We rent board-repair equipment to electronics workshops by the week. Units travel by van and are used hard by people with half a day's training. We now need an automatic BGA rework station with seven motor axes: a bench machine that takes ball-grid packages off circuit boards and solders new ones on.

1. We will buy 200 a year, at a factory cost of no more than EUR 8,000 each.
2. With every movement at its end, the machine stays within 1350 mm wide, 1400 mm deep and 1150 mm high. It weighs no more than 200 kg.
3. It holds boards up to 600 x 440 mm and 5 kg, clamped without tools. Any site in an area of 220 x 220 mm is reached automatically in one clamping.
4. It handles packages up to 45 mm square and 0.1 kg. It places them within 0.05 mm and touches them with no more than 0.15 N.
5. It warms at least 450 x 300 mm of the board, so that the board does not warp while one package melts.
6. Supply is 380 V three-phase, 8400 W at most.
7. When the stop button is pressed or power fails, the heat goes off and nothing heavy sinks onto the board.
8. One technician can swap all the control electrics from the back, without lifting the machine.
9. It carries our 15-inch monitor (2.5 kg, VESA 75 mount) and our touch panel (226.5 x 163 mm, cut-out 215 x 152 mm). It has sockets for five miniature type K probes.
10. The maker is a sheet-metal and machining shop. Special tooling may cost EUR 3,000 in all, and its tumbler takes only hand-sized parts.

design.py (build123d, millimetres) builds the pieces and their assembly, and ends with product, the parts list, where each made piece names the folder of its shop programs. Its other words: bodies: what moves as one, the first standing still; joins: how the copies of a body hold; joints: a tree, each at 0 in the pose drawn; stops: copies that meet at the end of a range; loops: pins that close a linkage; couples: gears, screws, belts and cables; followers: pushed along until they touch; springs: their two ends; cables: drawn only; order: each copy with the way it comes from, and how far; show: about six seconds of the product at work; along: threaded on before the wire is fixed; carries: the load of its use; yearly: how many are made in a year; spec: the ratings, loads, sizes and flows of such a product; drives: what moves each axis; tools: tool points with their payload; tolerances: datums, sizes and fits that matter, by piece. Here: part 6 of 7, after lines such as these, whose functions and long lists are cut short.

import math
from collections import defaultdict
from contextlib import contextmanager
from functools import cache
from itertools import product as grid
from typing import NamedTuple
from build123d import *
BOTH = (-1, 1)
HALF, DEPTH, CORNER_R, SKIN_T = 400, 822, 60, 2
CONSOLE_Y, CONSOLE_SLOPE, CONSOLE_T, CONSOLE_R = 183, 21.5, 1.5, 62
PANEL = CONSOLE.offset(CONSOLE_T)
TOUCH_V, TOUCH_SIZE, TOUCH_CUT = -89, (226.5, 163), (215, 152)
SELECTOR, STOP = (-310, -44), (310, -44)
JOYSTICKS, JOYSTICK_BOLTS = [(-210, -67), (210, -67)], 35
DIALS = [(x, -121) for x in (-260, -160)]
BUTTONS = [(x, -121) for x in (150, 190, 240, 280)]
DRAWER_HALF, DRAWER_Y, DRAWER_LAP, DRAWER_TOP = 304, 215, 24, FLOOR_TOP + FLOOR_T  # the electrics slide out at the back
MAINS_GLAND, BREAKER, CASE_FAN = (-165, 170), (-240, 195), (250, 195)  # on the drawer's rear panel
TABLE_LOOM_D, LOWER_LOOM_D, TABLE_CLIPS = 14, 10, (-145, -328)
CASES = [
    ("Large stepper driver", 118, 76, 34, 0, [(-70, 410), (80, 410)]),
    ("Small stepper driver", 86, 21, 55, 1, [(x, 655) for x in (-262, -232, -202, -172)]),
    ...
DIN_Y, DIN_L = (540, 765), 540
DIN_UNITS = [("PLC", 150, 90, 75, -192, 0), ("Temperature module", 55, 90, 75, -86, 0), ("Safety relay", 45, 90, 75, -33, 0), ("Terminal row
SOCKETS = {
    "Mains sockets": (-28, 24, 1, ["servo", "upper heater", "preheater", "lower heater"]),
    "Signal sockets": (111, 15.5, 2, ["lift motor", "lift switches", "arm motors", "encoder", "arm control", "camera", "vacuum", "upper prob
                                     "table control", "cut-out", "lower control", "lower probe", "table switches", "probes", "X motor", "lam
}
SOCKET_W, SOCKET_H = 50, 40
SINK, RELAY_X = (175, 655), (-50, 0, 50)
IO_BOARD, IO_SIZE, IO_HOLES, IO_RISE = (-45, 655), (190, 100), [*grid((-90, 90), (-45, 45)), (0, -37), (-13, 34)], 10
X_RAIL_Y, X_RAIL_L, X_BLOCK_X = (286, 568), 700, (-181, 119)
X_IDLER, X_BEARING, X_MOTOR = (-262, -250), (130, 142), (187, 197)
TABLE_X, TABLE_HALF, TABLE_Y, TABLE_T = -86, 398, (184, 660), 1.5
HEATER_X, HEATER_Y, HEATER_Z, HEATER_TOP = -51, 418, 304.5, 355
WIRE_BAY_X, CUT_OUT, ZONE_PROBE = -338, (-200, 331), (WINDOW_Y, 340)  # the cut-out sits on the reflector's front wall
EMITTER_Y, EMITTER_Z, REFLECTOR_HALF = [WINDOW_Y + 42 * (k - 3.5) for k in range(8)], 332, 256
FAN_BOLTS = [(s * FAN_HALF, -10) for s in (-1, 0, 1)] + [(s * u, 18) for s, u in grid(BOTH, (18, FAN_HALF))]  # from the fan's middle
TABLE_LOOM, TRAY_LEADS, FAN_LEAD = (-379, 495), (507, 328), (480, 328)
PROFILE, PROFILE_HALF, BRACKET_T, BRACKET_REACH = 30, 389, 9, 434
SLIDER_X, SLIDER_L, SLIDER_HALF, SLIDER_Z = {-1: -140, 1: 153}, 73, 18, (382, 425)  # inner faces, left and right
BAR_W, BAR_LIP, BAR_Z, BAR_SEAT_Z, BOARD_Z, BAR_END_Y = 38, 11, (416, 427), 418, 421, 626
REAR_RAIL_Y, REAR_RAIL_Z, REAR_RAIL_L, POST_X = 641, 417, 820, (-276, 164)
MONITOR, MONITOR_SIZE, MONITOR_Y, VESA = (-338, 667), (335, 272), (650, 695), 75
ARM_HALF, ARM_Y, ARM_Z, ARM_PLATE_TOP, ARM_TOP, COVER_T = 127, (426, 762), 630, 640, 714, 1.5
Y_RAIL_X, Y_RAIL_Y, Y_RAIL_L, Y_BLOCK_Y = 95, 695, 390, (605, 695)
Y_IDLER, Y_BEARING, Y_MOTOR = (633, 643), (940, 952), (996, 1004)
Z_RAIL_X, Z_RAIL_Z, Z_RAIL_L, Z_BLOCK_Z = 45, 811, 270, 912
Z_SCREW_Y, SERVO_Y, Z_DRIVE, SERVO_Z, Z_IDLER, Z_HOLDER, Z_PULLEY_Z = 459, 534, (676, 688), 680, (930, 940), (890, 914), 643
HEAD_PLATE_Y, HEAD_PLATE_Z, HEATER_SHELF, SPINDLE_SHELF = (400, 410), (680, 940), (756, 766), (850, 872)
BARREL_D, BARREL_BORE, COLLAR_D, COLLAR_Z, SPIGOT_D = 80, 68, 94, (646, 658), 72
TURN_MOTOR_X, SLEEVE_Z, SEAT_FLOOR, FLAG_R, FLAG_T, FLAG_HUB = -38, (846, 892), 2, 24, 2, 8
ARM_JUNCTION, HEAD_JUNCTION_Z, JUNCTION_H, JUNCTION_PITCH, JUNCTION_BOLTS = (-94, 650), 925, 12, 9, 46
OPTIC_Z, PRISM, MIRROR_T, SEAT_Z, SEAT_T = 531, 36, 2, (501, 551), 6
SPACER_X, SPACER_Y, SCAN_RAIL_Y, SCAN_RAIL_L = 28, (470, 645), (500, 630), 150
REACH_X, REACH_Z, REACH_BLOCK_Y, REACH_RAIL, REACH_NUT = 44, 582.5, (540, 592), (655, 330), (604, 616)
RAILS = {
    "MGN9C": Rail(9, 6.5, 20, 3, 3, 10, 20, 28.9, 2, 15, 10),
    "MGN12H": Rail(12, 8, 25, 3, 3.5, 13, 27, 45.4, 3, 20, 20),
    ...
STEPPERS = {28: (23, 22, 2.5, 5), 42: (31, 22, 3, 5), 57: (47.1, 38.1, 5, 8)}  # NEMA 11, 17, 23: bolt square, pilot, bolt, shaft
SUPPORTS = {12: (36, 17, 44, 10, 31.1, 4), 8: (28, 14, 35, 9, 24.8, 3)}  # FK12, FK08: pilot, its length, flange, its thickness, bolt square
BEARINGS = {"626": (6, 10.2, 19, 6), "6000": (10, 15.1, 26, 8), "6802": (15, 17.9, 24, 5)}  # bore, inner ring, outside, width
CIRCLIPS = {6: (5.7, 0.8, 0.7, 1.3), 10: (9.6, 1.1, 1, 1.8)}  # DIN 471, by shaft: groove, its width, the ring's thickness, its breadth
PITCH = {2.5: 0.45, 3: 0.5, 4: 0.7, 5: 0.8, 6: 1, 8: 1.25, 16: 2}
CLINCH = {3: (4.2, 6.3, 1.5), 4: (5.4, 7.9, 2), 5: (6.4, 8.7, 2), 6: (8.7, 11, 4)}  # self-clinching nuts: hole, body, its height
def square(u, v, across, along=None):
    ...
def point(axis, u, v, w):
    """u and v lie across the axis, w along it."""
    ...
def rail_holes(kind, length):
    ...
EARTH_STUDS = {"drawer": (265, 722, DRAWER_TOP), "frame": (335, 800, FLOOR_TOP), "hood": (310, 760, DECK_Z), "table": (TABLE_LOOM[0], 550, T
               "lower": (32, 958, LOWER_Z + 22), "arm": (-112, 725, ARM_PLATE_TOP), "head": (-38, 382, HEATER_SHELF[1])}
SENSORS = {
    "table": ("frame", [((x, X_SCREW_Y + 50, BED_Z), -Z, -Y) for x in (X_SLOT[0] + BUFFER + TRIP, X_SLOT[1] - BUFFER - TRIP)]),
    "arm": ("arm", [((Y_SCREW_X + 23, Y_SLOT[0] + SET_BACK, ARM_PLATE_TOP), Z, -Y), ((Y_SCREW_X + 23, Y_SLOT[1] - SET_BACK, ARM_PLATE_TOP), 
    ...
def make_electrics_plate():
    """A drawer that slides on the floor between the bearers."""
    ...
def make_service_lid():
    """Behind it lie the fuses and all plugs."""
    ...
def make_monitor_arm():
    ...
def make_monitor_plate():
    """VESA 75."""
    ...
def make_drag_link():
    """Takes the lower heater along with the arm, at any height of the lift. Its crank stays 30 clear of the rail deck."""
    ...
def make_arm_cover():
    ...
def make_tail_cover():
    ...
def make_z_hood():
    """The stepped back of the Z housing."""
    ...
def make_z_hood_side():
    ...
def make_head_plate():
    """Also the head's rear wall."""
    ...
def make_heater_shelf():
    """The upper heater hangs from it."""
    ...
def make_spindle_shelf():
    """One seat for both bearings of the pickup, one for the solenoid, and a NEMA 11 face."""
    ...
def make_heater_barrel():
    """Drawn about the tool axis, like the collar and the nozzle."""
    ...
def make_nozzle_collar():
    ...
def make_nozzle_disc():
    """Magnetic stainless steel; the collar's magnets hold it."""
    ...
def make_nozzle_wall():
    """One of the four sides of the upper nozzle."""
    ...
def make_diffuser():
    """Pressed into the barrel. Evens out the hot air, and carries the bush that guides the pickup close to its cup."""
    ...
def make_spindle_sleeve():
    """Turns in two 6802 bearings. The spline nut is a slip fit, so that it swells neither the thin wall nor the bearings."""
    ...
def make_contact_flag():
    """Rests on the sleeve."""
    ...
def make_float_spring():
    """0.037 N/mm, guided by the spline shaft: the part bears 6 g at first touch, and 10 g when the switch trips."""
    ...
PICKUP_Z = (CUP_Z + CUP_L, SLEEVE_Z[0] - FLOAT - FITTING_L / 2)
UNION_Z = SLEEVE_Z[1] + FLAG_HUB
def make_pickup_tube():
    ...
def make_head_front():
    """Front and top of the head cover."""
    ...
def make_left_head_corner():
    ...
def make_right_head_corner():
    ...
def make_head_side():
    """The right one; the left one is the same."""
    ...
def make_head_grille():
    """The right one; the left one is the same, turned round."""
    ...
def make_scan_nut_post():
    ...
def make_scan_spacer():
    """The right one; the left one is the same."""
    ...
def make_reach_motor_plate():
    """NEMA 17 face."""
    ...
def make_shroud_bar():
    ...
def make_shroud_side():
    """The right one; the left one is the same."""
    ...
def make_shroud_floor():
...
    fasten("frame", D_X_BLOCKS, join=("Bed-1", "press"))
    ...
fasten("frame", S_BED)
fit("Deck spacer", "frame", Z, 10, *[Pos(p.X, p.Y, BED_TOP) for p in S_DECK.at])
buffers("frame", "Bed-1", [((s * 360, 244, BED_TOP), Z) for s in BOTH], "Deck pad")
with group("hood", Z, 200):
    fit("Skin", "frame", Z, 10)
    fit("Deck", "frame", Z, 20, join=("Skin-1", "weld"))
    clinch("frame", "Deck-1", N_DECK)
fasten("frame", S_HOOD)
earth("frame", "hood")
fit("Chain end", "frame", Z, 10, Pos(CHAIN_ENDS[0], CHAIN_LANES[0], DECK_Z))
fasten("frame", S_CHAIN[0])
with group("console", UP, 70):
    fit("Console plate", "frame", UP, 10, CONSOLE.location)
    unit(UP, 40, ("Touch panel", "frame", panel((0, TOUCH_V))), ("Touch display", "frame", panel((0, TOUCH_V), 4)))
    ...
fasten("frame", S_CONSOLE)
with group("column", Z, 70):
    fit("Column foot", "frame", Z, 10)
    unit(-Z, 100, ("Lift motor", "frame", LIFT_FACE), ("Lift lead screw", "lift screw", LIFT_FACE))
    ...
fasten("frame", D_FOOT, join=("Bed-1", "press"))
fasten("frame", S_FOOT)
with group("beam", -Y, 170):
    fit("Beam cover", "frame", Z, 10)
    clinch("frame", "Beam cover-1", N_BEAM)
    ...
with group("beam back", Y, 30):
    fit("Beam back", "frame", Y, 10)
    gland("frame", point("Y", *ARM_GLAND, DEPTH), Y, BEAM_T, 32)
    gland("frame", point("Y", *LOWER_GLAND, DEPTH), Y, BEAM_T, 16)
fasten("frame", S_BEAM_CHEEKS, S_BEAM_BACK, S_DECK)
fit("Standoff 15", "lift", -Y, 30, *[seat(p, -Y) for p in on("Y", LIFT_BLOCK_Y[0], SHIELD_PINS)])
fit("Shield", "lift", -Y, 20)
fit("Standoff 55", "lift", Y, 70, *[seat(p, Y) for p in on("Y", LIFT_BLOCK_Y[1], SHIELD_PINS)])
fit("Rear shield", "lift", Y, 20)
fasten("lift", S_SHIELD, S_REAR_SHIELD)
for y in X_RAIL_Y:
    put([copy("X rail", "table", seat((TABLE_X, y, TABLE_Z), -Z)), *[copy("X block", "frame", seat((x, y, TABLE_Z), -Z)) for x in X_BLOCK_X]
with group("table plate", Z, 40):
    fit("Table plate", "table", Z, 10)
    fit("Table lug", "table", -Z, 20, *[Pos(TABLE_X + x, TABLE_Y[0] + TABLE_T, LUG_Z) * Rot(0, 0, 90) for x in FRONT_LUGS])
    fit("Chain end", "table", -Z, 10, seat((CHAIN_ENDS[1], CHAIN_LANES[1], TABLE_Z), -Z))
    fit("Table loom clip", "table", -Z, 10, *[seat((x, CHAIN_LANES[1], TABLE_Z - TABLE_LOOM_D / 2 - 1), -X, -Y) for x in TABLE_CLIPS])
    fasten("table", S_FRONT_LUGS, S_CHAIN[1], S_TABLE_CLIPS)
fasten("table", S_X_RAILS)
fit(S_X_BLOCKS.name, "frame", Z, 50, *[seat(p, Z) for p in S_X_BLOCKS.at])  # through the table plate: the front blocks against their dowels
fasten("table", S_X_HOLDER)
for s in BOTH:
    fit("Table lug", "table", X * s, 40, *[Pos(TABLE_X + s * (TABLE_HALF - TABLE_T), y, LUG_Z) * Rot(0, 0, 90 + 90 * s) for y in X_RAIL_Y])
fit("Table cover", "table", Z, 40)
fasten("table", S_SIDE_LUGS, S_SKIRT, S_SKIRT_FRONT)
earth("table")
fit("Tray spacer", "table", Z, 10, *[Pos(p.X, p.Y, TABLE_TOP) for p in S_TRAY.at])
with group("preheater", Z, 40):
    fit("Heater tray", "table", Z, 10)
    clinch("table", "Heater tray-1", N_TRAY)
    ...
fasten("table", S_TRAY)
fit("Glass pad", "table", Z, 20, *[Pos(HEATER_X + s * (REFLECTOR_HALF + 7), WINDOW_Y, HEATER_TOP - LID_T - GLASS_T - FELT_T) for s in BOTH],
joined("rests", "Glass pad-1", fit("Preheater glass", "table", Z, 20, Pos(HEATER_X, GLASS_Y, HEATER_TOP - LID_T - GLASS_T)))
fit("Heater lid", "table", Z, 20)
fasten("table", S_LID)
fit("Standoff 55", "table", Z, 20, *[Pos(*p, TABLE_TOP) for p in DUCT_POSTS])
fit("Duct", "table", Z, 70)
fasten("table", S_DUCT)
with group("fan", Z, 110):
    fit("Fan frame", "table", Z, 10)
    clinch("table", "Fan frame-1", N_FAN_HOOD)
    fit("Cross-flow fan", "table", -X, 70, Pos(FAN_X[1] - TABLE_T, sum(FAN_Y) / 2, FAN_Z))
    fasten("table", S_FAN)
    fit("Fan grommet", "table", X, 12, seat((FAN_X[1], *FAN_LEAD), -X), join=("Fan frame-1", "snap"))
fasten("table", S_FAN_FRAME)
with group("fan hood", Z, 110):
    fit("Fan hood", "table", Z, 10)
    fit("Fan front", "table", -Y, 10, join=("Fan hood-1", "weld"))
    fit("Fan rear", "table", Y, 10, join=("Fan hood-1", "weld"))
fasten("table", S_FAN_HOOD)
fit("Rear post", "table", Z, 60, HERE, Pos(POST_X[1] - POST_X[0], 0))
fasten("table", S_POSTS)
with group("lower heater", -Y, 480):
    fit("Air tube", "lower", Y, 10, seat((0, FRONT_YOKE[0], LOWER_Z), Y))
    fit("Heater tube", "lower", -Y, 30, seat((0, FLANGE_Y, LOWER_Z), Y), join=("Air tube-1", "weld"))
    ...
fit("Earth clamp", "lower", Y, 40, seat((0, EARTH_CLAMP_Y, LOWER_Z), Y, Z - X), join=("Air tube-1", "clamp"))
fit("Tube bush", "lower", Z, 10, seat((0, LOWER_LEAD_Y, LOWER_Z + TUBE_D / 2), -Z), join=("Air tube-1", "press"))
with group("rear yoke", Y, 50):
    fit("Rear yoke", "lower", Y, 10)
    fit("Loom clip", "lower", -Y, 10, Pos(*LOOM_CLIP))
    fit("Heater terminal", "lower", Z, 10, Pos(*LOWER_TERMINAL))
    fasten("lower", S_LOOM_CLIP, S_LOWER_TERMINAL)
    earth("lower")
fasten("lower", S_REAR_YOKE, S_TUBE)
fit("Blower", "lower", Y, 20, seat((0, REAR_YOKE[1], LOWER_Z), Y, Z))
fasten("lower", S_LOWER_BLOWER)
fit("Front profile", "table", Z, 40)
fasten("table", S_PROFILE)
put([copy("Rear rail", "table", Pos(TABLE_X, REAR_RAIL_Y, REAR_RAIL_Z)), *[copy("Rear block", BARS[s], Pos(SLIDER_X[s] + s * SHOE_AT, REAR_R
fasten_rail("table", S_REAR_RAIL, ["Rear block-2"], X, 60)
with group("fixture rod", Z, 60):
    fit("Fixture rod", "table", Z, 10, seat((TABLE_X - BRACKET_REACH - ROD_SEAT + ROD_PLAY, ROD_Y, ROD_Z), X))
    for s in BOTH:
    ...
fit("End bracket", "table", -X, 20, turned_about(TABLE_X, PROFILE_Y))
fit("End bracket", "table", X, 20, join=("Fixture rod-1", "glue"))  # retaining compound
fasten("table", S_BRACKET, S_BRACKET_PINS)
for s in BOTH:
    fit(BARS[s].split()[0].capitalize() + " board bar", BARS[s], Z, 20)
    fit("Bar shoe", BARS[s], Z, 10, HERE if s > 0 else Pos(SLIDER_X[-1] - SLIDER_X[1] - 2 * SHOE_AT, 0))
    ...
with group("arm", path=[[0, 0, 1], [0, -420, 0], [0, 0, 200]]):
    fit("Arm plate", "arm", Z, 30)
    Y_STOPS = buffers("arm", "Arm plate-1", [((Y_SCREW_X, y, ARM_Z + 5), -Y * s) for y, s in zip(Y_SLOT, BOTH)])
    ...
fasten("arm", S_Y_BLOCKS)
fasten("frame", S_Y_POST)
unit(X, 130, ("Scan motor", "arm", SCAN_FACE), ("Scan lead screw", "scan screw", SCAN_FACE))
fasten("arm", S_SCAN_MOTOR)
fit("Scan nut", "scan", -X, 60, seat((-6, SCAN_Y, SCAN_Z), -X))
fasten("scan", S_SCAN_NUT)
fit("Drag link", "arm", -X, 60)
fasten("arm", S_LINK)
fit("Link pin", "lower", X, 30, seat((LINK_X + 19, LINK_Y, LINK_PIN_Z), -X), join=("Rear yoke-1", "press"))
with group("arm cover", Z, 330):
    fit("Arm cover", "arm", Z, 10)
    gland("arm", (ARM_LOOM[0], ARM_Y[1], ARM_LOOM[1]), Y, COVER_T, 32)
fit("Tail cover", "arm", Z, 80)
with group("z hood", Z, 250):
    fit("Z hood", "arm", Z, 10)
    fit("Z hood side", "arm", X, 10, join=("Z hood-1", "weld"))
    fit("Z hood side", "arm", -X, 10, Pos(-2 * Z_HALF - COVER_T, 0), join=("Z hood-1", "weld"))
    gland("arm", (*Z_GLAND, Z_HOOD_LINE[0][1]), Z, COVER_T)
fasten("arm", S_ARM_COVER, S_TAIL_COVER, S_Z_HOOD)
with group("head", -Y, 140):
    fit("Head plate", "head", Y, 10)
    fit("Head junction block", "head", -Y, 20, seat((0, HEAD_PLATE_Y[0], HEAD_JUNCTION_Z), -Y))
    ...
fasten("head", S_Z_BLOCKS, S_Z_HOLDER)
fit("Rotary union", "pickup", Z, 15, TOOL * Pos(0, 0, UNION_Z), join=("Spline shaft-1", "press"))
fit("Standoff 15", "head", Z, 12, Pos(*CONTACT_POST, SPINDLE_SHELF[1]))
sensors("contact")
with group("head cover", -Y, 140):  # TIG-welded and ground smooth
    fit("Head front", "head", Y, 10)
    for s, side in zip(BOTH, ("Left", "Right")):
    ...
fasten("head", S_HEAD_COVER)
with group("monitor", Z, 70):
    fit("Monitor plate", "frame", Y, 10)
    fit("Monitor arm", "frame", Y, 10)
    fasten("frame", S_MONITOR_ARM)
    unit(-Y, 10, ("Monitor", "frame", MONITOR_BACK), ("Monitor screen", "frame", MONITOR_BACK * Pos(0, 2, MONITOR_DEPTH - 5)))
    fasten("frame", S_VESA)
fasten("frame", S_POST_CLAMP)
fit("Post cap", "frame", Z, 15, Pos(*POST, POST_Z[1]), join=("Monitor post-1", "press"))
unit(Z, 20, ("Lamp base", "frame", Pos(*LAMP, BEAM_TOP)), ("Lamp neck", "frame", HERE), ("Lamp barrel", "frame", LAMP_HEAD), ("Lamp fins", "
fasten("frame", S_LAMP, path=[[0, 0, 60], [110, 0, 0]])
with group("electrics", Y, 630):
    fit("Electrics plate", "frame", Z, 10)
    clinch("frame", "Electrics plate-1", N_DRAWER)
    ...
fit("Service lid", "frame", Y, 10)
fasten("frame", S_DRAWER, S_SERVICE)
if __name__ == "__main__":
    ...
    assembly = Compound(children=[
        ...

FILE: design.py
        PLACES["Scan nut post"][0] * make_scan_nut_post(),  # Scan nut post-1
        *[at * make_scan_spacer() for at in PLACES["Scan spacer"]],  # Scan spacer
        PLACES["Reach rail"][0] * make_rail("MGN12H", REACH_RAIL[1]),  # Reach rail-1
        *[at * make_rail_block("MGN12H") for at in PLACES["Reach block"]],  # Reach block
        *[at * make_bumper() for at in PLACES["Bumper"]],  # Bumper
        PLACES["Reach motor plate"][0] * make_reach_motor_plate(),  # Reach motor plate-1
        PLACES["Reach motor"][0] * make_stepper(42, 40),  # Reach motor-1
        PLACES["Reach lead screw"][0] * make_motor_shaft(8, 33.9, 270),  # Reach lead screw-1
        PLACES["Reach nut lug"][0] * make_reach_nut_lug(),  # Reach nut lug-1
        PLACES["Reach nut"][0] * make_lead_nut(),  # Reach nut-1
        PLACES["Left camera side"][0] * make_left_camera_side(),  # Left camera side-1
        PLACES["Prism seat"][0] * make_prism_seat(),  # Prism seat-1
        *[at * make_ring(8, 3.2, 2) for at in PLACES["Disc spring stack"]],  # Disc spring stack
        PLACES["Prism cradle"][0] * make_prism_cradle(),  # Prism cradle-1
        PLACES["Mirror"][0] * make_pane(34, PRISM, MIRROR_T),  # Mirror-1
        PLACES["Prism"][0] * make_pane(PRISM, PRISM, PRISM),  # Prism-1
        *[at * make_light_board() for at in PLACES["Light board"]],  # Light board
        PLACES["Camera mount"][0] * make_camera_mount(),  # Camera mount-1
        PLACES["Zoom camera"][0] * make_camera(),  # Zoom camera-1
        PLACES["Right camera side"][0] * make_right_camera_side(),  # Right camera side-1
        PLACES["Camera lid"][0] * make_camera_lid(),  # Camera lid-1
        PLACES["Camera front"][0] * make_camera_front(),  # Camera front-1
        PLACES["Tray ledge"][0] * make_tray_ledge(),  # Tray ledge-1
        PLACES["Chip tray"][0] * make_chip_tray(),  # Chip tray-1
        PLACES["Tray knob"][0] * make_tray_knob(),  # Tray knob-1
        PLACES["Camera window"][0] * make_pane(WINDOW[2] + 6.6, WINDOW[3] + 6.6, 2, 4),  # Camera window-1
        PLACES["Window frame"][0] * make_window_frame(),  # Window frame-1
        PLACES["Camera hanger"][0] * make_camera_hanger(),  # Camera hanger-1
        PLACES["Camera floor"][0] * make_camera_floor(),  # Camera floor-1
        PLACES["Shroud floor"][0] * make_shroud_floor(),  # Shroud floor-1
        *[at * make_shroud_side() for at in PLACES["Shroud side"]],  # Shroud side
        PLACES["Shroud bar"][0] * make_shroud_bar(),  # Shroud bar-1
        PLACES["Scan motor"][0] * make_stepper(42, 40),  # Scan motor-1
        PLACES["Scan lead screw"][0] * make_motor_shaft(8, 33.9, 122),  # Scan lead screw-1
        PLACES["Scan nut"][0] * make_lead_nut(),  # Scan nut-1
        PLACES["Drag link"][0] * make_drag_link(),  # Drag link-1
        PLACES["Link pin"][0] * make_dowel(10, 24),  # Link pin-1
        PLACES["Arm cover"][0] * make_arm_cover(),  # Arm cover-1
        PLACES["Tail cover"][0] * make_tail_cover(),  # Tail cover-1
        PLACES["Z hood"][0] * make_z_hood(),  # Z hood-1
        *[at * make_z_hood_side() for at in PLACES["Z hood side"]],  # Z hood side
        *[at * make_gland(20) for at in PLACES["Conduit gland"]],  # Conduit gland
        *[at * make_nut(26, 20, 5) for at in PLACES["Gland nut"]],  # Gland nut
        PLACES["Head plate"][0] * make_head_plate(),  # Head plate-1
        PLACES["Head junction block"][0] * make_junction(2),  # Head junction block-1
        PLACES["Spindle shelf"][0] * make_spindle_shelf(),  # Spindle shelf-1
        *[at * make_ring(17.9, 15, 5) for at in PLACES["Bearing 6802 inner ring"]],  # Bearing 6802 inner ring
        *[at * make_ring(24, 18.0, 5) for at in PLACES["Bearing 6802 outer ring"]],  # Bearing 6802 outer ring
        PLACES["Bearing spacer"][0] * make_ring(23.9, 21, 10),  # Bearing spacer-1
        PLACES["Spindle sleeve"][0] * make_spindle_sleeve(),  # Spindle sleeve-1
        PLACES["Turn motor"][0] * make_stepper(28, 32),  # Turn motor-1
        PLACES["Turn motor shaft"][0] * make_motor_shaft(5, 25.9, 20, 0.5),  # Turn motor shaft-1
        PLACES["Spindle pulley"][0] * make_pulley("Spindle pulley"),  # Spindle pulley-1
        PLACES["Turn motor pulley"][0] * make_pulley("Turn motor pulley"),  # Turn motor pulley-1
        PLACES["Turn belt"][0] * make_belt("Spindle pulley", "Turn motor pulley", -TURN_MOTOR_X, 6, 0.8),  # Turn belt-1
        PLACES["Spline nut"][0] * make_ring(12, 6.04, 21),  # Spline nut-1
        PLACES["Spline shaft"][0] * make_ring(6, 2, UNION_Z + 5 - PICKUP_Z[1]),  # Spline shaft-1
        PLACES["Pickup solenoid"][0] * make_solenoid(),  # Pickup solenoid-1
        PLACES["Solenoid plunger"][0] * make_plunger(),  # Solenoid plunger-1
        PLACES["Float spring"][0] * make_float_spring(),  # Float spring-1
        PLACES["Contact flag"][0] * make_contact_flag(),  # Contact flag-1
        PLACES["Tube fitting"][0] * make_tube_fitting(),  # Tube fitting-1
        PLACES["Heater barrel"][0] * make_heater_barrel(),  # Heater barrel-1
        PLACES["Diffuser"][0] * make_diffuser(),  # Diffuser-1
        PLACES["Guide bush"][0] * make_ring(8, 4.04, 6),  # Guide bush-1
        PLACES["Mica liner"][0] * make_ring(BARREL_BORE - 0.2, CORE_D + 2, HEATER_SHELF[0] - CORE_Z),  # Mica liner-1
        PLACES["Upper heater core"][0] * make_upper_core(),  # Upper heater core-1
        PLACES["Heater shelf"][0] * make_heater_shelf(),  # Heater shelf-1
        PLACES["Laser"][0] * make_ring(8, 0, 30),  # Laser-1
        PLACES["Nozzle collar"][0] * make_nozzle_collar(),  # Nozzle collar-1
        *[at * make_magnet() for at in PLACES["Magnet"]],  # Magnet
        *[at * make_dowel(4, 16) for at in PLACES["Dowel 4x16"]],  # Dowel 4x16
        PLACES["Pickup tube"][0] * make_pickup_tube(),  # Pickup tube-1
        PLACES["Suction cup"][0] * make_suction_cup(),  # Suction cup-1
        PLACES["Nozzle disc"][0] * make_nozzle_disc(),  # Nozzle disc-1
        *[at * make_nozzle_wall() for at in PLACES["Nozzle wall"]],  # Nozzle wall
        PLACES["Rotary union"][0] * make_rotary_union(),  # Rotary union-1
        PLACES["Head front"][0] * make_head_front(),  # Head front-1
        PLACES["Left head corner"][0] * make_left_head_corner(),  # Left head corner-1
        *[at * make_head_side() for at in PLACES["Head side"]],  # Head side
        PLACES["Right head corner"][0] * make_right_head_corner(),  # Right head corner-1
        *[at * make_axial_fan(60, 10, 50, 3) for at in PLACES["Head fan"]],  # Head fan
        *[at * make_head_grille() for at in PLACES["Head grille"]],  # Head grille
        PLACES["Monitor plate"][0] * make_monitor_plate(),  # Monitor plate-1
        PLACES["Monitor arm"][0] * make_monitor_arm(),  # Monitor arm-1
        PLACES["Monitor"][0] * make_monitor(),  # Monitor-1
        PLACES["Monitor screen"][0] * make_pane(SCREEN[0] - 0.4, SCREEN[1] - 0.4, 1.5),  # Monitor screen-1
        PLACES["Post cap"][0] * make_post_cap(),  # Post cap-1
        PLACES["Lamp base"][0] * make_lamp_base(),  # Lamp base-1
        PLACES["Lamp neck"][0] * make_lamp_neck(),  # Lamp neck-1
        PLACES["Lamp barrel"][0] * make_lamp_barrel(),  # Lamp barrel-1
        PLACES["Lamp fins"][0] * make_lamp_fins(),  # Lamp fins-1
        PLACES["Lamp lens"][0] * make_lamp_lens(),  # Lamp lens-1
        PLACES["Lamp button"][0] * make_lamp_button(),  # Lamp button-1
        PLACES["Electrics plate"][0] * make_electrics_plate(),  # Electrics plate-1
        *[at * make_case("Large stepper driver") for at in PLACES["Large stepper driver"]],  # Large stepper driver
        *[at * make_case("Small stepper driver") for at in PLACES["Small stepper driver"]],  # Small stepper driver
        PLACES["Servo drive"][0] * make_case("Servo drive"),  # Servo drive-1
        PLACES["Vacuum pump"][0] * make_case("Vacuum pump"),  # Vacuum pump-1
        PLACES["Vacuum valve"][0] * make_case("Vacuum valve"),  # Vacuum valve-1
        PLACES["Vacuum filter"][0] * make_case("Vacuum filter"),  # Vacuum filter-1
        PLACES["Power unit 24 V"][0] * make_case("Power unit 24 V"),  # Power unit 24 V-1
        PLACES["Power unit 12 V"][0] * make_case("Power unit 12 V"),  # Power unit 12 V-1
        *[at * make_din_rail() for at in PLACES["DIN rail"]],  # DIN rail
        PLACES["PLC"][0] * make_din_unit("PLC"),  # PLC-1
        PLACES["Temperature module"][0] * make_din_unit("Temperature module"),  # Temperature module-1
        PLACES["Safety relay"][0] * make_din_unit("Safety relay"),  # Safety relay-1
        PLACES["Terminal row"][0] * make_din_unit("Terminal row"),  # Terminal row-1
        PLACES["Contactor"][0] * make_din_unit("Contactor"),  # Contactor-1
        PLACES["Fuse row"][0] * make_din_unit("Fuse row"),  # Fuse row-1
        PLACES["Mains sockets"][0] * make_sockets("Mains sockets"),  # Mains sockets-1
        PLACES["Signal sockets"][0] * make_sockets("Signal sockets"),  # Signal sockets-1
        PLACES["Relay sink"][0] * make_relay_sink(),  # Relay sink-1
        *[at * make_relay() for at in PLACES["Solid-state relay"]],  # Solid-state relay
        *[at * make_standoff(10) for at in PLACES["Standoff 10"]],  # Standoff 10
        PLACES["IO board"][0] * make_io_board(),  # IO board-1
        PLACES["Case fan"][0] * make_axial_fan(80, 25, 71.5, 4),  # Case fan-1
        PLACES["Breaker"][0] * make_breaker(),  # Breaker-1
        PLACES["Cable gland M25"][0] * make_cable_gland(25, 16),  # Cable gland M25-1
        PLACES["Gland nut M25"][0] * make_nut(32, 25, 5),  # Gland nut M25-1
        PLACES["Service lid"][0] * make_service_lid(),  # Service lid-1
        *[at * make_screw("ISO4762", 5, 8) for at in PLACES["Cap screw M5x8"]],  # Cap screw M5x8
        *[at * make_screw("ISO7380", 5, 20) for at in PLACES["Button screw M5x20"]],  # Button screw M5x20
        *[at * make_screw("ISO4762", 4, 16) for at in PLACES["Cap screw M4x16"]],  # Cap screw M4x16
        *[at * make_screw("ISO4762", 5, 20) for at in PLACES["Cap screw M5x20"]],  # Cap screw M5x20
        *[at * make_screw("ISO4762", 5, 14) for at in PLACES["Cap screw M5x14"]],  # Cap screw M5x14
        *[at * make_screw("ISO4762", 3, 14) for at in PLACES["Cap screw M3x14"]],  # Cap screw M3x14
        *[at * make_screw("ISO7380", 6, 20) for at in PLACES["Button screw M6x20"]],  # Button screw M6x20
        *[at * make_screw("ISO7380", 4, 8) for at in PLACES["Button screw M4x8"]],  # Button screw M4x8
        *[at * make_screw("ISO4762", 5, 6) for at in PLACES["Cap screw M5x6"]],  # Cap screw M5x6
        *[at * make_screw("ISO7380", 3, 6) for at in PLACES["Button screw M3x6"]],  # Button screw M3x6
        *[at * make_screw("ISO4762", 4, 20) for at in PLACES["Cap screw M4x20"]],  # Cap screw M4x20
        *[at * make_screw("ISO7380", 3, 8) for at in PLACES["Button screw M3x8"]],  # Button screw M3x8
        *[at * make_screw("ISO4762", 3, 16) for at in PLACES["Cap screw M3x16"]],  # Cap screw M3x16
        *[at * make_screw("ISO4762", 6, 16) for at in PLACES["Cap screw M6x16"]],  # Cap screw M6x16
        *[at * make_screw("ISO4762", 3, 10) for at in PLACES["Cap screw M3x10"]],  # Cap screw M3x10
        *[at * make_screw("ISO7380", 6, 12) for at in PLACES["Button screw M6x12"]],  # Button screw M6x12
        *[at * make_screw("ISO4762", 6, 20) for at in PLACES["Cap screw M6x20"]],  # Cap screw M6x20

        *[at * make_screw("ISO4762", 4, 12) for at in PLACES["Cap screw M4x12"]],  # Cap screw M4x12
        *[at * make_screw("ISO7380", 3, 10) for at in PLACES["Button screw M3x10"]],  # Button screw M3x10
        *[at * make_screw("ISO4762", 3, 12) for at in PLACES["Cap screw M3x12"]],  # Cap screw M3x12
        *[at * make_screw("ISO4762", 8, 20) for at in PLACES["Cap screw M8x20"]],  # Cap screw M8x20
        *[at * make_screw("ISO7380", 5, 12) for at in PLACES["Button screw M5x12"]],  # Button screw M5x12
        *[at * make_screw("ISO4026", 6, 8) for at in PLACES["Set screw M6x8"]],  # Set screw M6x8
        *[at * make_screw("ISO7380", 4, 10) for at in PLACES["Button screw M4x10"]],  # Button screw M4x10
        *[at * make_screw("ISO7380", 4, 16) for at in PLACES["Button screw M4x16"]],  # Button screw M4x16
        *[at * make_screw("ISO10642", 4, 12) for at in PLACES["Countersunk screw M4x12"]],  # Countersunk screw M4x12
        *[at * make_screw("ISO10642", 6, 14) for at in PLACES["Countersunk screw M6x14"]],  # Countersunk screw M6x14
        *[at * make_screw("ISO4762", 5, 16) for at in PLACES["Cap screw M5x16"]],  # Cap screw M5x16
        *[at * make_screw("ISO7380", 5, 16) for at in PLACES["Button screw M5x16"]],  # Button screw M5x16
        *[at * make_screw("ISO7380", 4, 14) for at in PLACES["Button screw M4x14"]],  # Button screw M4x14
        *[at * make_screw("ISO4762", 5, 10) for at in PLACES["Cap screw M5x10"]],  # Cap screw M5x10
        *[at * make_screw("ISO7380", 5, 14) for at in PLACES["Button screw M5x14"]],  # Button screw M5x14
        *[at * make_screw("ISO4762", 4, 14) for at in PLACES["Cap screw M4x14"]],  # Cap screw M4x14
        *[at * make_screw("ISO4762", 6, 25) for at in PLACES["Cap screw M6x25"]],  # Cap screw M6x25
        PLACES["Set screw M4x6"][0] * make_screw("ISO4026", 4, 6),  # Set screw M4x6-1
        *[at * make_screw("ISO4762", 4, 30) for at in PLACES["Cap screw M4x30"]],  # Cap screw M4x30
        *[at * make_screw("ISO10642", 6, 20) for at in PLACES["Countersunk screw M6x20"]],  # Countersunk screw M6x20
        *[at * make_screw("ISO4026", 3, 4) for at in PLACES["Set screw M3x4"]],  # Set screw M3x4
        *[at * make_screw("ISO4762", 5, 12) for at in PLACES["Cap screw M5x12"]],  # Cap screw M5x12
        *[at * make_screw("ISO4762", 4, 10) for at in PLACES["Cap screw M4x10"]],  # Cap screw M4x10
        PLACES["Set screw M3x8"][0] * make_screw("ISO4026", 3, 8),  # Set screw M3x8-1
        *[at * make_screw("ISO4026", 3, 6) for at in PLACES["Set screw M3x6"]],  # Set screw M3x6
        *[at * make_screw("ISO4762", 3, 8) for at in PLACES["Cap screw M3x8"]],  # Cap screw M3x8
        *[at * make_screw("ISO4762", 3, 25) for at in PLACES["Cap screw M3x25"]],  # Cap screw M3x25
        *[at * make_screw("ISO10642", 3, 8) for at in PLACES["Countersunk screw M3x8"]],  # Countersunk screw M3x8
        *[at * make_screw("ISO4762", 3, 20) for at in PLACES["Cap screw M3x20"]],  # Cap screw M3x20
        *[at * make_screw("ISO10642", 3, 14) for at in PLACES["Countersunk screw M3x14"]],  # Countersunk screw M3x14
        *[at * make_screw("ISO7380", 3, 5) for at in PLACES["Button screw M3x5"]],  # Button screw M3x5
        *[at * make_screw("ISO7380", 3, 12) for at in PLACES["Button screw M3x12"]],  # Button screw M3x12
        *[at * make_screw("ISO4762", 2.5, 8) for at in PLACES["Cap screw M2.5x8"]],  # Cap screw M2.5x8
        PLACES["Set screw M4x10"][0] * make_screw("ISO4026", 4, 10),  # Set screw M4x10-1
        *[at * make_screw("ISO4026", 3, 10) for at in PLACES["Set screw M3x10"]],  # Set screw M3x10
        *[at * make_screw("ISO10642", 5, 16) for at in PLACES["Countersunk screw M5x16"]],  # Countersunk screw M5x16
        *[at * make_screw("ISO4762", 3, 6) for at in PLACES["Cap screw M3x6"]],  # Cap screw M3x6
        *[at * make_screw("ISO7380", 4, 6) for at in PLACES["Button screw M4x6"]],  # Button screw M4x6
    ])


# ---------------------------------------------------------------- product

CREAM, GREY, BROWN, BLACK = "#dedfcd paint", "#5e5957 paint", "#514b46 paint", "#39393c paint"
ALU, STEEL, SHEET, INOX = "aluminium 6061-T6", "mild steel S235", "steel DC01", "stainless steel 304"

# material, finish, pieces
MADE = [
    (STEEL, CREAM, "Floor, Bearer, Hood bracket, Drawer keeper, Leg, Fork bar"),
    (STEEL, "blackened steel", "Bed, Table plate"),
    (SHEET, "zinc steel", "Electrics plate, Service lid"),
    ("cast iron", "blackened steel", "Slider bush"),
    (SHEET, CREAM, "Skin, Deck, Table cover, Beam cover, Left beam end, Right beam end, Beam back, Shield, Rear shield, Arm cover, Tail cover, Z hood, Z hood side"),
    (SHEET, BROWN, "Console plate"),
    (SHEET, GREY, "Heater tray, Fan frame, Fan hood, Fan front, Fan rear, Head front, Left head corner, Right head corner, Head side"),
    (INOX, "stainless steel", "Monitor post, Reflector, Heater lid, Duct, Air tube, Heater tube, Front yoke, Nozzle flange, Nozzle wall, Pickup tube, Shroud bar, Shroud side, Shroud floor, Float spring, Belt guard"),
    ("phosphor bronze", "phosphor bronze", "Nozzle mesh"),
    ("stainless steel 430", "stainless steel", "Nozzle disc"),
    ("stainless steel 303", "stainless steel", "Spindle sleeve, Lower nozzle, Heater barrel, Diffuser, Nozzle collar"),
    ("hardened shaft steel", "chrome", "Fixture rod, Lift rod, Heater rod"),
    ("aluminium 6063-T6", "aluminium", "Front profile, Left board bar, Right board bar"),
    (ALU, CREAM, "Left cheek, Right cheek"),
    (ALU, GREY, "Head grille"),
    (ALU, BLACK, "Camera lid, Window frame, Left camera side, Right camera side, Camera front, Camera floor, Prism seat, Prism cradle, Camera mount, Tray ledge, Chip tray, Camera hanger, Slide plate, Monitor arm, Monitor plate"),
    (ALU, "aluminium", "X bearing plate, X motor plate, X idler plate, X nut holder, Table lug, End bracket, Slider, Bar shoe, Rear post, Thumb knob, Column foot, Rail deck, Y nut post, Post socket, Lift block, Rear yoke, "
                       "Arm plate, Y bearing plate, Y motor plate, Y idler plate, Drag link, Z plate, Left gusset, Right gusset, Z drive plate, Z idler plate, Z nut holder, Head plate, Heater shelf, Spindle shelf, Contact flag, "
                       "Scan motor plate, Scan nut post, Scan spacer, Reach motor plate, Reach nut lug"),
    ("FR4", "green plastic", "IO board, Light board"),
]


def thread(male, d, start, end, pitch=None):
    return {"male": male, "d": d, "pitch": pitch or PITCH[d], "from": list(start), "to": list(end)}


def tapped(d, spots, start, end, axis="Z"):
    return [thread(False, d, point(axis, *p, start), point(axis, *p, end)) for p in spots]


def threaded(d, start, end, pitch=None, male=True):
    return [thread(male, d, (0, 0, start), (0, 0, end), pitch)]


def bought(name, finish, grams, threads=(), material=None):
    return {"bought": name, "finish": finish, "grams": grams, **({"threads": threads} if threads else {}), **({"material": material} if material else {})}


def guide_pieces(rail, name, kind, length, grams_a_metre, block_grams):
    r, label = RAILS[kind], f"profile rail {kind} {length} long with blocks"
    return {rail: bought(label, "steel", round(grams_a_metre * length / 1000), () if r.seat else tapped(r.bolt, [(h, 0) for h in rail_holes(kind, length)], 0, 10)),
            name: bought(label, "steel", block_grams, tapped(3, square(0, 0, r.along, r.across), r.total, r.total - 4.2) if r.seat else ())}


def screw_pieces(axis, d, lead, span, grams):
    journal, label = 12 if d == 16 else 8, f"ball screw SFU{d}0{lead}, {span} between plates, with nut"
    flange = SUPPORTS[journal][3]
    return {f"{axis} ball screw": bought(label, "steel", grams, threaded(journal, flange, flange + 7, 1)), f"{axis} ball nut": bought(label, "steel", 190 if d == 16 else 100)}


def linear_stepper(axis, lead, length):
    label = f"NEMA 17 stepper 24 V 1.5 A 0.4 N m with lead screw Tr8x{lead}, {length} long, and nut"
    return {f"{axis} motor": bought(label, "blackened steel", 280, tapped(3, square(0, 0, STEPPERS[42][0]), 0, -5.5)), f"{axis} lead screw": bought(label, "stainless steel", round(0.33 * (length + 34))), f"{axis} nut": bought(label, "brass", 14)}


X_STEPPER, Y_STEPPER, TURN_STEPPER = "NEMA 23 stepper 24 V 3 A 2 N m", "NEMA 23 stepper 24 V 2.8 A 1.2 N m", "NEMA 11 stepper 24 V 0.7 A 0.06 N m"
SERVO, TOUCH, MONITOR_NAME, LAMP_NAME = "AC servo motor 230 V 200 W 0.64 N m with brake and 17-bit encoder", "7-inch HMI touchscreen 24 V 5 W", "15-inch monitor 12 V 15 W with HD-SDI input", "gooseneck LED lamp 24 V 6 W"
SELECTOR_NAME, STOP_NAME, DIAL_NAME = "selector switch 22 mm", "emergency stop switch 22 mm, two opening contacts", "light dimmer potentiometer with dial"
SOLENOID_NAME = "tubular push solenoid 20 x 45, 24 V 5 W, 0.8 N over its stroke, with button"

BOUGHT = {
    **{name: {"bought": f"{dict(Cap='ISO4762', Button='ISO7380', Countersunk='ISO10642', Set='ISO4026')[name.split()[0]]} {name.split()[-1]}"} for name in PLACES if " screw M" in name},
    **{f"Bearing {size} {ring} ring": {"bought": f"BEARING {size}"} for size in BEARINGS for ring in ("inner", "outer")},
    **{name: {"bought": f"ISO2338 {name.split()[1]}"} for name in PLACES if name.startswith("Dowel")},
    "Lock nut": {"bought": "ISO4032 M16"},
    "Buffer": {"bought": "FOOT 8x3"},
    "Z buffer": {"bought": "FOOT 6x3"},
    "Deck pad": {"bought": "FOOT 12x4"},
    **{f"Clinch nut M{d}": {"bought": f"CLINCH M{d}"} for d in CLINCH},
    "Clinch standoff": {"bought": "STANDOFF M3x10"},
    "Probe nut": {"bought": "ISO4035 M6"},
    "Nut M3": {"bought": "ISO4032 M3"},
    "Magnet": bought("stepped samarium-cobalt magnet 6 x 10.5, for 300 C", "steel", 2.4),
    "Link pin": {"bought": "ISO2338 10x24"},
    "Rocker switch": {"bought": "SWITCH rocker"},
    "Brass stud": {"bought": "ROD M6x40", "finish": "brass"},
    "Foot pad": bought("levelling foot 80, M16", "black rubber", 90),
    "Foot stud": bought("levelling foot 80, M16", "zinc steel", 150, threaded(16, 36, 90)),
    "Earth tag": bought("ring terminal M5 for protective earth", "copper", 0.5),
    "Toothed washer": bought("toothed lock washer M5", "zinc steel", 0.3),
    "Bearing spacer": bought("spacer ring 24 x 21 x 10", "steel", 8),
    **{f"Circlip {d}": {**bought(f"circlip DIN 471 {d} x {CIRCLIPS[d][2]}", "blackened steel", grams, material="spring steel"), "flexible": True} for d, grams in ((6, 0.1), (10, 0.3))},
    "Key": bought("parallel key DIN 6885 2 x 2 x 10", "steel", 0.3),
    "Spring washer": bought("conical spring washer DIN 6796 M3, stainless", "stainless steel", 0.2),
    "Disc spring stack": bought("stack of four disc springs 8 x 3.2 x 0.4, 2.4 high when free", "steel", 0.5),
    "Guide bush": bought("carbon plain bush 4 x 8 x 6 in a stainless jacket, for 450 C", "blackened steel", 1),
    "Earth clamp": bought("earthing band clamp for 32 tube", "stainless steel", 12),
    "Heater terminal": bought("ceramic terminal block, two poles, 400 V 16 A", "white paint", 12, material="ceramic"),
    "Chain end": bought("end bracket of energy chain 18 x 19, R75", "black plastic", 8),
    "Pickup solenoid": bought(SOLENOID_NAME, "zinc steel", 75), "Solenoid plunger": bought(SOLENOID_NAME, "steel", 15),
    "Glass pad": bought("ceramic felt strip 8 x 346", "white paint", 2, material="felt"),
    **{name: bought(f"silicone cable grommet {d}", "black rubber", 1, material="silicone") for name, d in (("Tray grommet", 18), ("Fan grommet", 12), ("Tube bush", 10))},
    "Post cap": bought("tube cap 30 with cable bush", "black rubber", 3, material="TPE"),
    "Junction block": bought("terminal block with twelve keyed plugs, 24 V", "green plastic", 30),
    "Head junction block": bought("terminal block with eight keyed plugs, 24 V", "green plastic", 20),
    "Deck spacer": bought("spacer 10 x 4.5 x 4", "zinc steel", 2),
    "Tray spacer": bought("ceramic spacer 14 x 5.5 x 5", "white plastic", 2, material="ceramic"),
    "Lift stop sleeve": bought("spacer tube 22 x 16.2 x 52", "aluminium", 25),
    "Lift stop washer": bought("large washer 24 x 6.4 x 3", "zinc steel", 10),
    **{f"Standoff {n}": bought(f"hexagon standoff M3 x {n}, male and female", "brass", round(0.3 + n / 5, 1), threaded(3, 0, -6) + tapped(3, O, n, n - 6.5)) for n in (10, 15, 48, 55)},
    "Bumper": bought("rubber bumper 8 x 8 with M3 stud", "black rubber", 2, threaded(3, 0, -6)),
    "Tray knob": bought("flat knurled screw M3 x 8", "brass", 6, threaded(3, 0, -8)),
    **guide_pieces("X rail", "X block", "EGW20CA", X_RAIL_L, 2080, 320),
    **guide_pieces("Y rail", "Y block", "MGN15C", Y_RAIL_L, 1060, 59),
    **guide_pieces("Z rail", "Z block", "MGN15H", Z_RAIL_L, 1060, 92),
    **guide_pieces("Scan rail", "Scan block", "MGN9C", SCAN_RAIL_L, 380, 16),
    **guide_pieces("Reach rail", "Reach block", "MGN12H", REACH_RAIL[1], 650, 54),
    **guide_pieces("Rear rail", "Rear block", "MGN9C", REAR_RAIL_L, 380, 16),
    "Long ball bush": bought("linear ball bearing LM16LUU", "steel", 145),
    "Ball bush": bought("linear ball bearing LM16UU", "blackened steel", 69),
    "Loom clip": bought(f"cable clamp, P-clip {LOWER_LOOM_D}", "zinc steel", 3),
    "Table loom clip": bought(f"cable clamp, P-clip {TABLE_LOOM_D}", "zinc steel", 4),
    **screw_pieces("X", 16, 5, X_BEARING[1] - X_IDLER[1], 620),
    **screw_pieces("Y", 12, 5, Y_BEARING[1] - Y_IDLER[1], 270),
    **screw_pieces("Z", 12, 4, Z_IDLER[0] - Z_DRIVE[0], 230),
    **{f"FK{j:02} {part}": bought(f"ball screw support bearing unit FK{j:02}", finish, round(share * j), threads) for j in SUPPORTS
       for part, finish, share, threads in (("support", "blackened steel", 16, ()), ("core", "steel", 5, threaded(j, SUPPORTS[j][3], SUPPORTS[j][3] + 7, 1, False)))},
    "X coupling": bought("slit clamp coupling 25 x 25, 10 to 8", "aluminium", 28),
    "Y coupling": bought("slit clamp coupling 20 x 25, 6 to 8", "aluminium", 17),
    "X motor": bought(X_STEPPER, "blackened steel", 1065), "X motor shaft": bought(X_STEPPER, "steel", 35),
    "Y motor": bought(Y_STEPPER, "blackened steel", 672), "Y motor shaft": bought(Y_STEPPER, "steel", 28),
    "Z servo": bought(SERVO, "black paint", 1050), "Z servo shaft": bought(SERVO, "steel", 150),
    "Turn motor": bought(TURN_STEPPER, "blackened steel", 100, tapped(2.5, square(0, 0, STEPPERS[28][0]), 0, -5.5)), "Turn motor shaft": bought(TURN_STEPPER, "steel", 10),
    **linear_stepper("Lift", 2, 91), **linear_stepper("Scan", 2, 122), **linear_stepper("Reach", 8, 270),
    **{name: bought(f"timing pulley {p.teeth} teeth, pitch {p.pitch}, bore {p.bore}" + " with keyway" * p.keyed, "aluminium", round(p.r * 2), [thread(False, 3, (p.bore / 2, 0, p.hub_l / 2 + 0.25), (p.hub / 2, 0, p.hub_l / 2 + 0.25))]) for name, p in PULLEYS.items()},
    "Z belt": bought("timing belt HTD 240-3M-9", "black rubber", 6, material="rubber"),
    "Turn belt": bought("timing belt 160-2GT-6", "black rubber", 2, material="rubber"),
    "Spline nut": bought("hollow ball spline 6 with nut", "steel", 9), "Spline shaft": bought("hollow ball spline 6 with nut", "steel", 16),
    "Tube fitting": bought("compression fitting 6 to 4", "brass", 12),
    "Rotary union": bought("miniature rotary union for vacuum", "brass", 11),
    "Suction cup": bought("high-temperature suction cup 10", "black rubber", 1, material="silicone"),
    "Proximity switch": bought("inductive proximity switch 24 V, NPN, 4 mm on all metals, side-looking", "black plastic", 8),
    "End proximity switch": bought("inductive proximity switch 24 V, NPN, 4 mm on all metals, end-looking", "black plastic", 8),
    "Large stepper driver": bought("stepper driver DM542, 24 V 4.2 A", "black paint", 280),
    "Small stepper driver": bought("stepper driver DM422, 24 V 2.2 A", "black paint", 110),
    "Servo drive": bought("servo drive 230 V 200 W with torque limit", "light grey plastic", 800),
    "Vacuum pump": bought("diaphragm vacuum pump 24 V 10 W on rubber feet, with non-return valve in its inlet", "black plastic", 330),
    "Vacuum valve": bought("3/2 solenoid valve 24 V 2 W, lets air in only under current", "light grey plastic", 60),
    "Vacuum filter": bought("vacuum filter", "white plastic", 25),
    "Power unit 24 V": bought("power supply 230 V to 24 V 350 W", "aluminium", 760),
    "Power unit 12 V": bought("power supply 230 V to 12 V 50 W", "aluminium", 230),
    "DIN rail": bought("DIN rail 35 x 7.5", "zinc steel", 190),
    "PLC": bought("PLC 24 V 8 W with eight pulse outputs, four PWM outputs, analogue inputs and RS-485", "light grey plastic", 650),
    "Temperature module": bought("temperature module 24 V 3 W, eight type K inputs", "light grey plastic", 220),
    "Safety relay": bought("safety relay 24 V 2 W, three safety contacts and one signal contact", "yellow plastic", 180),
    "Contactor": bought("contactor 400 V 25 A, coil 24 V", "dark grey plastic", 380),
    "Terminal row": bought("row of terminal blocks with earth and neutral terminals, and fused ones for 24 V", "grey plastic", 260),
    "Fuse row": bought("four fuse terminals 400 V: 10 A, 10 A, 4 A, 4 A", "grey plastic", 90),
    "Mains sockets": bought("four keyed plug-in terminals with live, neutral and earth, 400 V 32 A", "orange plastic", 160),
    "Signal sockets": bought("twenty keyed multi-pole plug-in terminals 24 V, four of them type K", "green plastic", 220),
    "Breaker": bought("main switch and circuit breaker 400 V 25 A, four poles", "white plastic", 480, tapped(4, [(s * 44, 0) for s in BOTH], 0, -6)),
    "Relay sink": bought("heat sink for three solid-state relays", "aluminium", 480, tapped(4, grid(RELAY_X, (-24, 24)), 40, 32.5)),
    "Solid-state relay": bought("solid-state relay 400 V 40 A, zero crossing", "black plastic", 110),
    "Case fan": bought("fan 80 x 25, 24 V 2 W", "black plastic", 85, tapped(4, square(0, 0, 71.5), 0, 25)),
    "Head fan": bought("fan 60 x 10, 24 V 1.5 W", "black plastic", 28, tapped(3, square(0, 0, 50), 0, 10)),
    "Blower": bought("radial blower 70 x 30, 24 V 8 W", "black plastic", 90),
    "Cross-flow fan": bought("cross-flow fan 30 x 290, 24 V 7 W", "aluminium", 450, tapped(3, FAN_BOLTS, 0, -8, "X")),
    "Infrared emitter": bought("quartz infrared emitter 230 V 550 W", "#c9a24a paint", 75, material="glass"),
    "Thermal cut-out": bought("thermal cut-out 250 V 10 A 300 C, opens on heat", "white paint", 18, material="ceramic"),
    "Zone thermocouple": bought("type K thermocouple 3 x 100, M6", "stainless steel", 12, threaded(6, 0, -8)),
    "Emitter clip": bought("push-on retaining clip 14", "stainless steel", 1),
    "Insulation": bought("ceramic fibre board 8 mm", "white paint", 480, material="ceramic"),
    "Preheater glass": bought("dark glass-ceramic pane 4 mm", "#474a47 plastic", 2080, material="glass"),
    "Upper heater core": bought("hot-air heater core 230 V 1600 W with thermocouple, thermostat and thermal fuse", "white paint", 320, tapped(3, CORE_POSTS, HEATER_SHELF[0] - CORE_Z, HEATER_SHELF[0] - CORE_Z - 9), "ceramic"),
    "Lower heater core": bought("mica-wrapped hot-air heater core 230 V 1600 W with thermocouple, thermostat and thermal fuse", "white paint", 90, material="ceramic"),
    "Mica liner": bought("mica tube 68 x 63", "#b8a884 paint", 95, material="ceramic"),  # rolled mica paper
    "Laser": bought("red laser pointer module 24 V 5 mW", "brass", 10),
    "Zoom camera": bought("1080p zoom block camera 12 V 4 W, HD-SDI video, RS-485 zoom control", "black paint", 260, tapped(3, [(26, 0), (41, 0)], -25, -18.5, "X")),
    "Prism": bought("beam-splitter prism 36", "clear", 118, material="glass"),
    "Mirror": bought("front-surface mirror 34 x 36 x 2", "chrome", 6, material="glass"),
    "Camera window": bought("optical window 2 mm", "clear", 22, material="glass"),
    "Conduit gland": bought("conduit gland M20 for 21 mm conduit", "black plastic", 14, threaded(20, 0, -9, 1.5)),
    "Large conduit gland": bought("conduit gland M32 for 28 mm conduit", "black plastic", 28, threaded(32, 0, -9, 1.5)),
    "Gland nut": bought("lock nut M20 x 1.5", "black plastic", 3, threaded(20, 0, 5, 1.5, False)),
    **{f"Cable gland M{m}": bought(f"cable gland M{m} with cord grip", "black plastic", m - 6, threaded(m, 0, -8, 1.5)) for m in (16, 25)},
    **{f"Gland nut M{m}": bought(f"lock nut M{m} x 1.5", "black plastic", 3, threaded(m, 0, 5, 1.5, False)) for m in (16, 25, 32)},
    "Touch panel": bought(TOUCH, "#3b3d3f plastic", 650), "Touch display": bought(TOUCH, "#6f757a plastic", 60),
    "Mounting hook": bought("HMI mounting hook M4", "zinc steel", 4, tapped(4, O, 0, 7)),
    "Selector": bought(SELECTOR_NAME, "chrome", 45, threaded(22, 0, -12, 1)), "Selector handle": bought(SELECTOR_NAME, "black plastic", 5),
    "Stop button": bought(STOP_NAME, "#e9b93c plastic", 45, threaded(22, 0, -12, 1)), "Stop button head": bought(STOP_NAME, "#d23a22 plastic", 15),
    "Light dial": bought(DIAL_NAME, "chrome", 25, threaded(16, 0, -12, 1)), "Light dial knob": bought(DIAL_NAME, "black plastic", 3),
    "Push button": bought("push button switch 16 mm", "stainless steel", 14, threaded(16, 0, -12, 1)),
    "Panel nut M22": bought("panel nut M22 x 1", "zinc steel", 8, threaded(22, 0, 5, 1, False)),
    "Panel nut M16": bought("panel nut M16 x 1", "zinc steel", 3, threaded(16, 0, 3, 1, False)),
    "Joystick": bought("two-axis joystick 24 V", "black plastic", 90, tapped(3, square(0, 0, JOYSTICK_BOLTS), -CONSOLE_T, -9)),
    "Probe socket": bought("miniature type K panel socket", "#e6c93e plastic", 4),
    "Monitor": bought(MONITOR_NAME, "#1d1d1f plastic", 2100, tapped(4, square(0, 0, VESA), 0, 8)), "Monitor screen": bought(MONITOR_NAME, "#0e0e10 plastic", 400),
    **{f"Lamp {part}": bought(LAMP_NAME, finish, grams) for part, finish, grams in (("base", "black plastic", 120), ("neck", "black plastic", 330), ("barrel", "aluminium", 110), ("fins", "black paint", 60), ("lens", "white plastic", 8), ("button", "red plastic", 3))},
}


def slide(name, parent, at, axis, travel, **more):
    return {"name": name, "type": "slide", "on": parent, "moves": name, "at": list(at), "axis": list(axis), "range": list(travel), **more}


def hinge(name, parent, at, axis, **more):
    return {"name": name, "type": "hinge", "on": parent, "moves": name, "at": list(at), "axis": list(axis), **more}


def stops(joint, travel, mover, ends):
    return [{"joint": joint, "at": at, "between": [m, end]} for at, m, end in zip(travel, [mover] * 2 if isinstance(mover, str) else mover, ends)]


def screw_couple(rotor, joint, lead, screw, nut):
    return {"follows": rotor, "drive": joint, "ratio": 360 / lead, "between": [screw + "-1", nut + "-1"], "unit": True}


BAR_GAP = SLIDER_X[1] - SLIDER_X[-1] - 2 * BAR_LIP
BAR_RANGE = {-1: (TABLE_X - BRACKET_REACH - SLIDER_X[-1] + SLIDER_L, BAR_GAP), 1: (-BAR_GAP, TABLE_X + BRACKET_REACH - SLIDER_X[1] - SLIDER_L)}

MADE_PIECES = {name: {"folder": name.lower().replace(" ", "_"), "material": material, "finish": finish} for material, finish, names in MADE for name in names.split(", ")}
MADE_PIECES["Leg"]["threads"] = threaded(16, 0, 42, male=False)

# A loom or a lead of several cores is one line; plugs, cable ties and the trim on sheet edges are left out, and the corrugated conduits are smooth


def corners(way):
    """A body's name holds for the points after it."""
    for item in way:
        if isinstance(item, str):
            body = item
        else:
            yield body, Vector(item)


def drawn(d, finish, through):
    return {"d": d, "finish": finish, "through": [[body, [round(v, 2) for v in Vector(p)], [round(v, 3) for v in way.normalized()]] for body, p, way in through]}


def cable(d, *way, finish="black rubber", bend=3.3):
    """A lead laid along corners, each rounded to so many diameters."""
    spots = list(corners(way))
    runs = [(b - a).normalized() for (_, a), (_, b) in zip(spots, spots[1:])]
    through = [(*spots[0], runs[0])]
    for (body, p), before, after in zip(spots[1:], runs, runs[1:]):
        reach = bend * d * math.tan(math.radians(before.get_angle(after)) / 2)
        through += [(body, p - before * reach, before), (body, p + after * reach, after)] if reach > 0.1 else [(body, p, after)]
    return drawn(d, finish, through + [(*spots[-1], runs[-1])])


def loop(d, leaves, arrives, *way, finish="black plastic"):
    """A lead or conduit that hangs free in a curve through its points."""
    spots = list(corners(way))
    ways = [(b - a).normalized() + (c - b).normalized() for (_, a), (_, b), (_, c) in zip(spots, spots[1:], spots[2:])]
    return drawn(d, finish, [(*s, w) for s, w in zip(spots, [leaves, *ways, arrives])])


SIGNAL_D, CORE_4_D = 2.5, 4.5  # a sheathed lead of two or three thin cores; one core of 4 mm2
LANE, FRONT_LANE, RAMP_Y, LOOM_LANE = 212, 184, 478, 238  # the drawer's wires run over its units and duck under the table's screw; the machine's looms hang above them
BLUE, EARTH, HOT, TYPE_K, HOSE = "blue plastic", "#9db52c plastic", "white plastic", "yellow plastic", "clear"


def rise(p, z=LANE):
    return [Vector(p), Vector(p[0], p[1], z)]


def din(name, k, side):
    """The k-th terminal of a unit on a DIN rail, in its front (-1) or rear row; like the next five, as the way from there up to the lane."""
    _, length, width, height, x, rail = next(u for u in DIN_UNITS if u[0] == name)
    return rise((x - length // 2 + 6 + 11 * k, DIN_Y[rail] + side * 0.375 * width, DRAWER_TOP + 0.65 * height))


def case(name, k, number=0):
    _, length, width, height, _, _ = next(c for c in CASES if c[0] == name)
    p = tuple((PLACES[name][number] * Pos(12 - length // 2 + 10 * k, width / 2 - 4, height - 8)).position)
    return rise(p, LANE if p[1] > RAMP_Y else FRONT_LANE)


def relay(zone, terminal):
    u, v = {"line": (-1, -1), "load": (1, -1), "plus": (-1, 1), "minus": (1, 1)}[terminal]
    return rise((SINK[0] + RELAY_X[ZONES.index(zone)] + 14 * u, SINK[1] + 22 * v, DRAWER_TOP + 63))


def io(port):
    return rise((IO_BOARD[0] + IO_PORTS[port][0], IO_BOARD[1] + IO_PORTS[port][1], DRAWER_TOP + IO_RISE + 8))


def breaker(u, v):
    """Its line terminals are above (v = 1), its load terminals below."""
    x, z = BREAKER[0] + u, BREAKER[1] + 30 * v
    return [Vector(x, DEPTH - 50, z), Vector(x, DEPTH - 80, z), Vector(x + 40, DEPTH - 95, LANE)]


def socket(lead):
    """The drawer's side of a socket."""
    x, y = socket_place(lead)
    front, z = DIN_Y[1] - SOCKET_W / 2, DRAWER_TOP + 24 + 0.7 * (y - DIN_Y[1])
    return [Vector(x, front, z), *rise((x, front - 24, z))]


def socket_place(lead):
    name = next(name for name, row in SOCKETS.items() if lead in row[3])
    u, v = socket_spots(name)[SOCKETS[name][3].index(lead)]
    return SOCKETS[name][0] + u, DIN_Y[1] + v


def plug(lead, z=LOOM_LANE):
    """The machine's side of that socket."""
    return "frame", *rise((*socket_place(lead), DRAWER_TOP + SOCKET_H - 3), z)


def wire(d, start, end, **more):
    """A wire on the drawer."""
    ramp = [(start[-1].X, RAMP_Y, p.Z) for p in (start[-1], end[-1])] if start[-1].Z != end[-1].Z else []
    return cable(d, "frame", *start, *ramp, *end[::-1], **more)


def switch(axis, k=0):
    """The tail of a proximity switch, and the first corner of its lead."""
    body, spots = SENSORS[axis]
    p, way, lie = spots[k]
    return body, Vector(p) + way * 4 - lie * 4, Vector(p) + way * 4 - lie * 13

def tag(stud, across=0):
    """The way down to an earth stud's tag."""
    end = Vector(EARTH_STUDS[stud]) + (0, -5, 2.5)
    return end + (across, -14, 8), end


def arm_plug(k, z=696):
    u, v = junction_socket(k, 3)
    return "arm", *rise((ARM_JUNCTION[0] + u, ARM_JUNCTION[1] + v, ARM_PLATE_TOP + JUNCTION_H - 2), z)


def head_plug(k, out=12):
    u, v = junction_socket(k, 2)
    return "head", *[(u, HEAD_PLATE_Y[0] - JUNCTION_H - y, HEAD_JUNCTION_Z + v) for y in (-2, out)]


def into_tray(d, u, v, *way, finish=HOT):
    """A core of the table loom: up through the table, and through the preheater's grommet at u, v off its middle."""
    x, y, z = TABLE_LOOM[0], TRAY_LEADS[0] + u, TRAY_LEADS[1] + v
    return cable(d, "table", TABLE_END, (x, y, TABLE_END[2]), (x, y, z), (WIRE_BAY_X - 2, y, z), *way, finish=finish)


def behind(spot, depth):
    return [PANEL.from_local_coords((*spot, -depth - extra)) for extra in (0, 24)]


ZONES = ["preheater", "upper", "lower"]
FUSES = ["upper", "lower", "servo", "power units"]
DRIVERS = [("Large stepper driver", k) for k in range(2)] + [("Small stepper driver", k) for k in range(4)]
DRIVEN = ["X motor", "arm motors", "arm motors", "arm motors", "arm motors", "lift motor"]  # table, arm, spindle, scan, camera, lift
IO_LEADS = {"table": "table switches", "lift": "lift switches", "fan": "table control", "lower blower": "lower control",
            **dict.fromkeys(["arm", "brake", "upper blower", "solenoid", "laser", "chip light", "board light"], "arm control")}
CONSOLE_PARTS = [(SELECTOR, 42), *[(p, 40) for p in JOYSTICKS], *[(p, 26) for p in DIALS], *[(p, 28) for p in BUTTONS], ((0, TOUCH_V), 30)]
EMITTER_X = [HEATER_X + s * (REFLECTOR_HALF + 14 + CORE_4_D / 2) for s in BOTH]
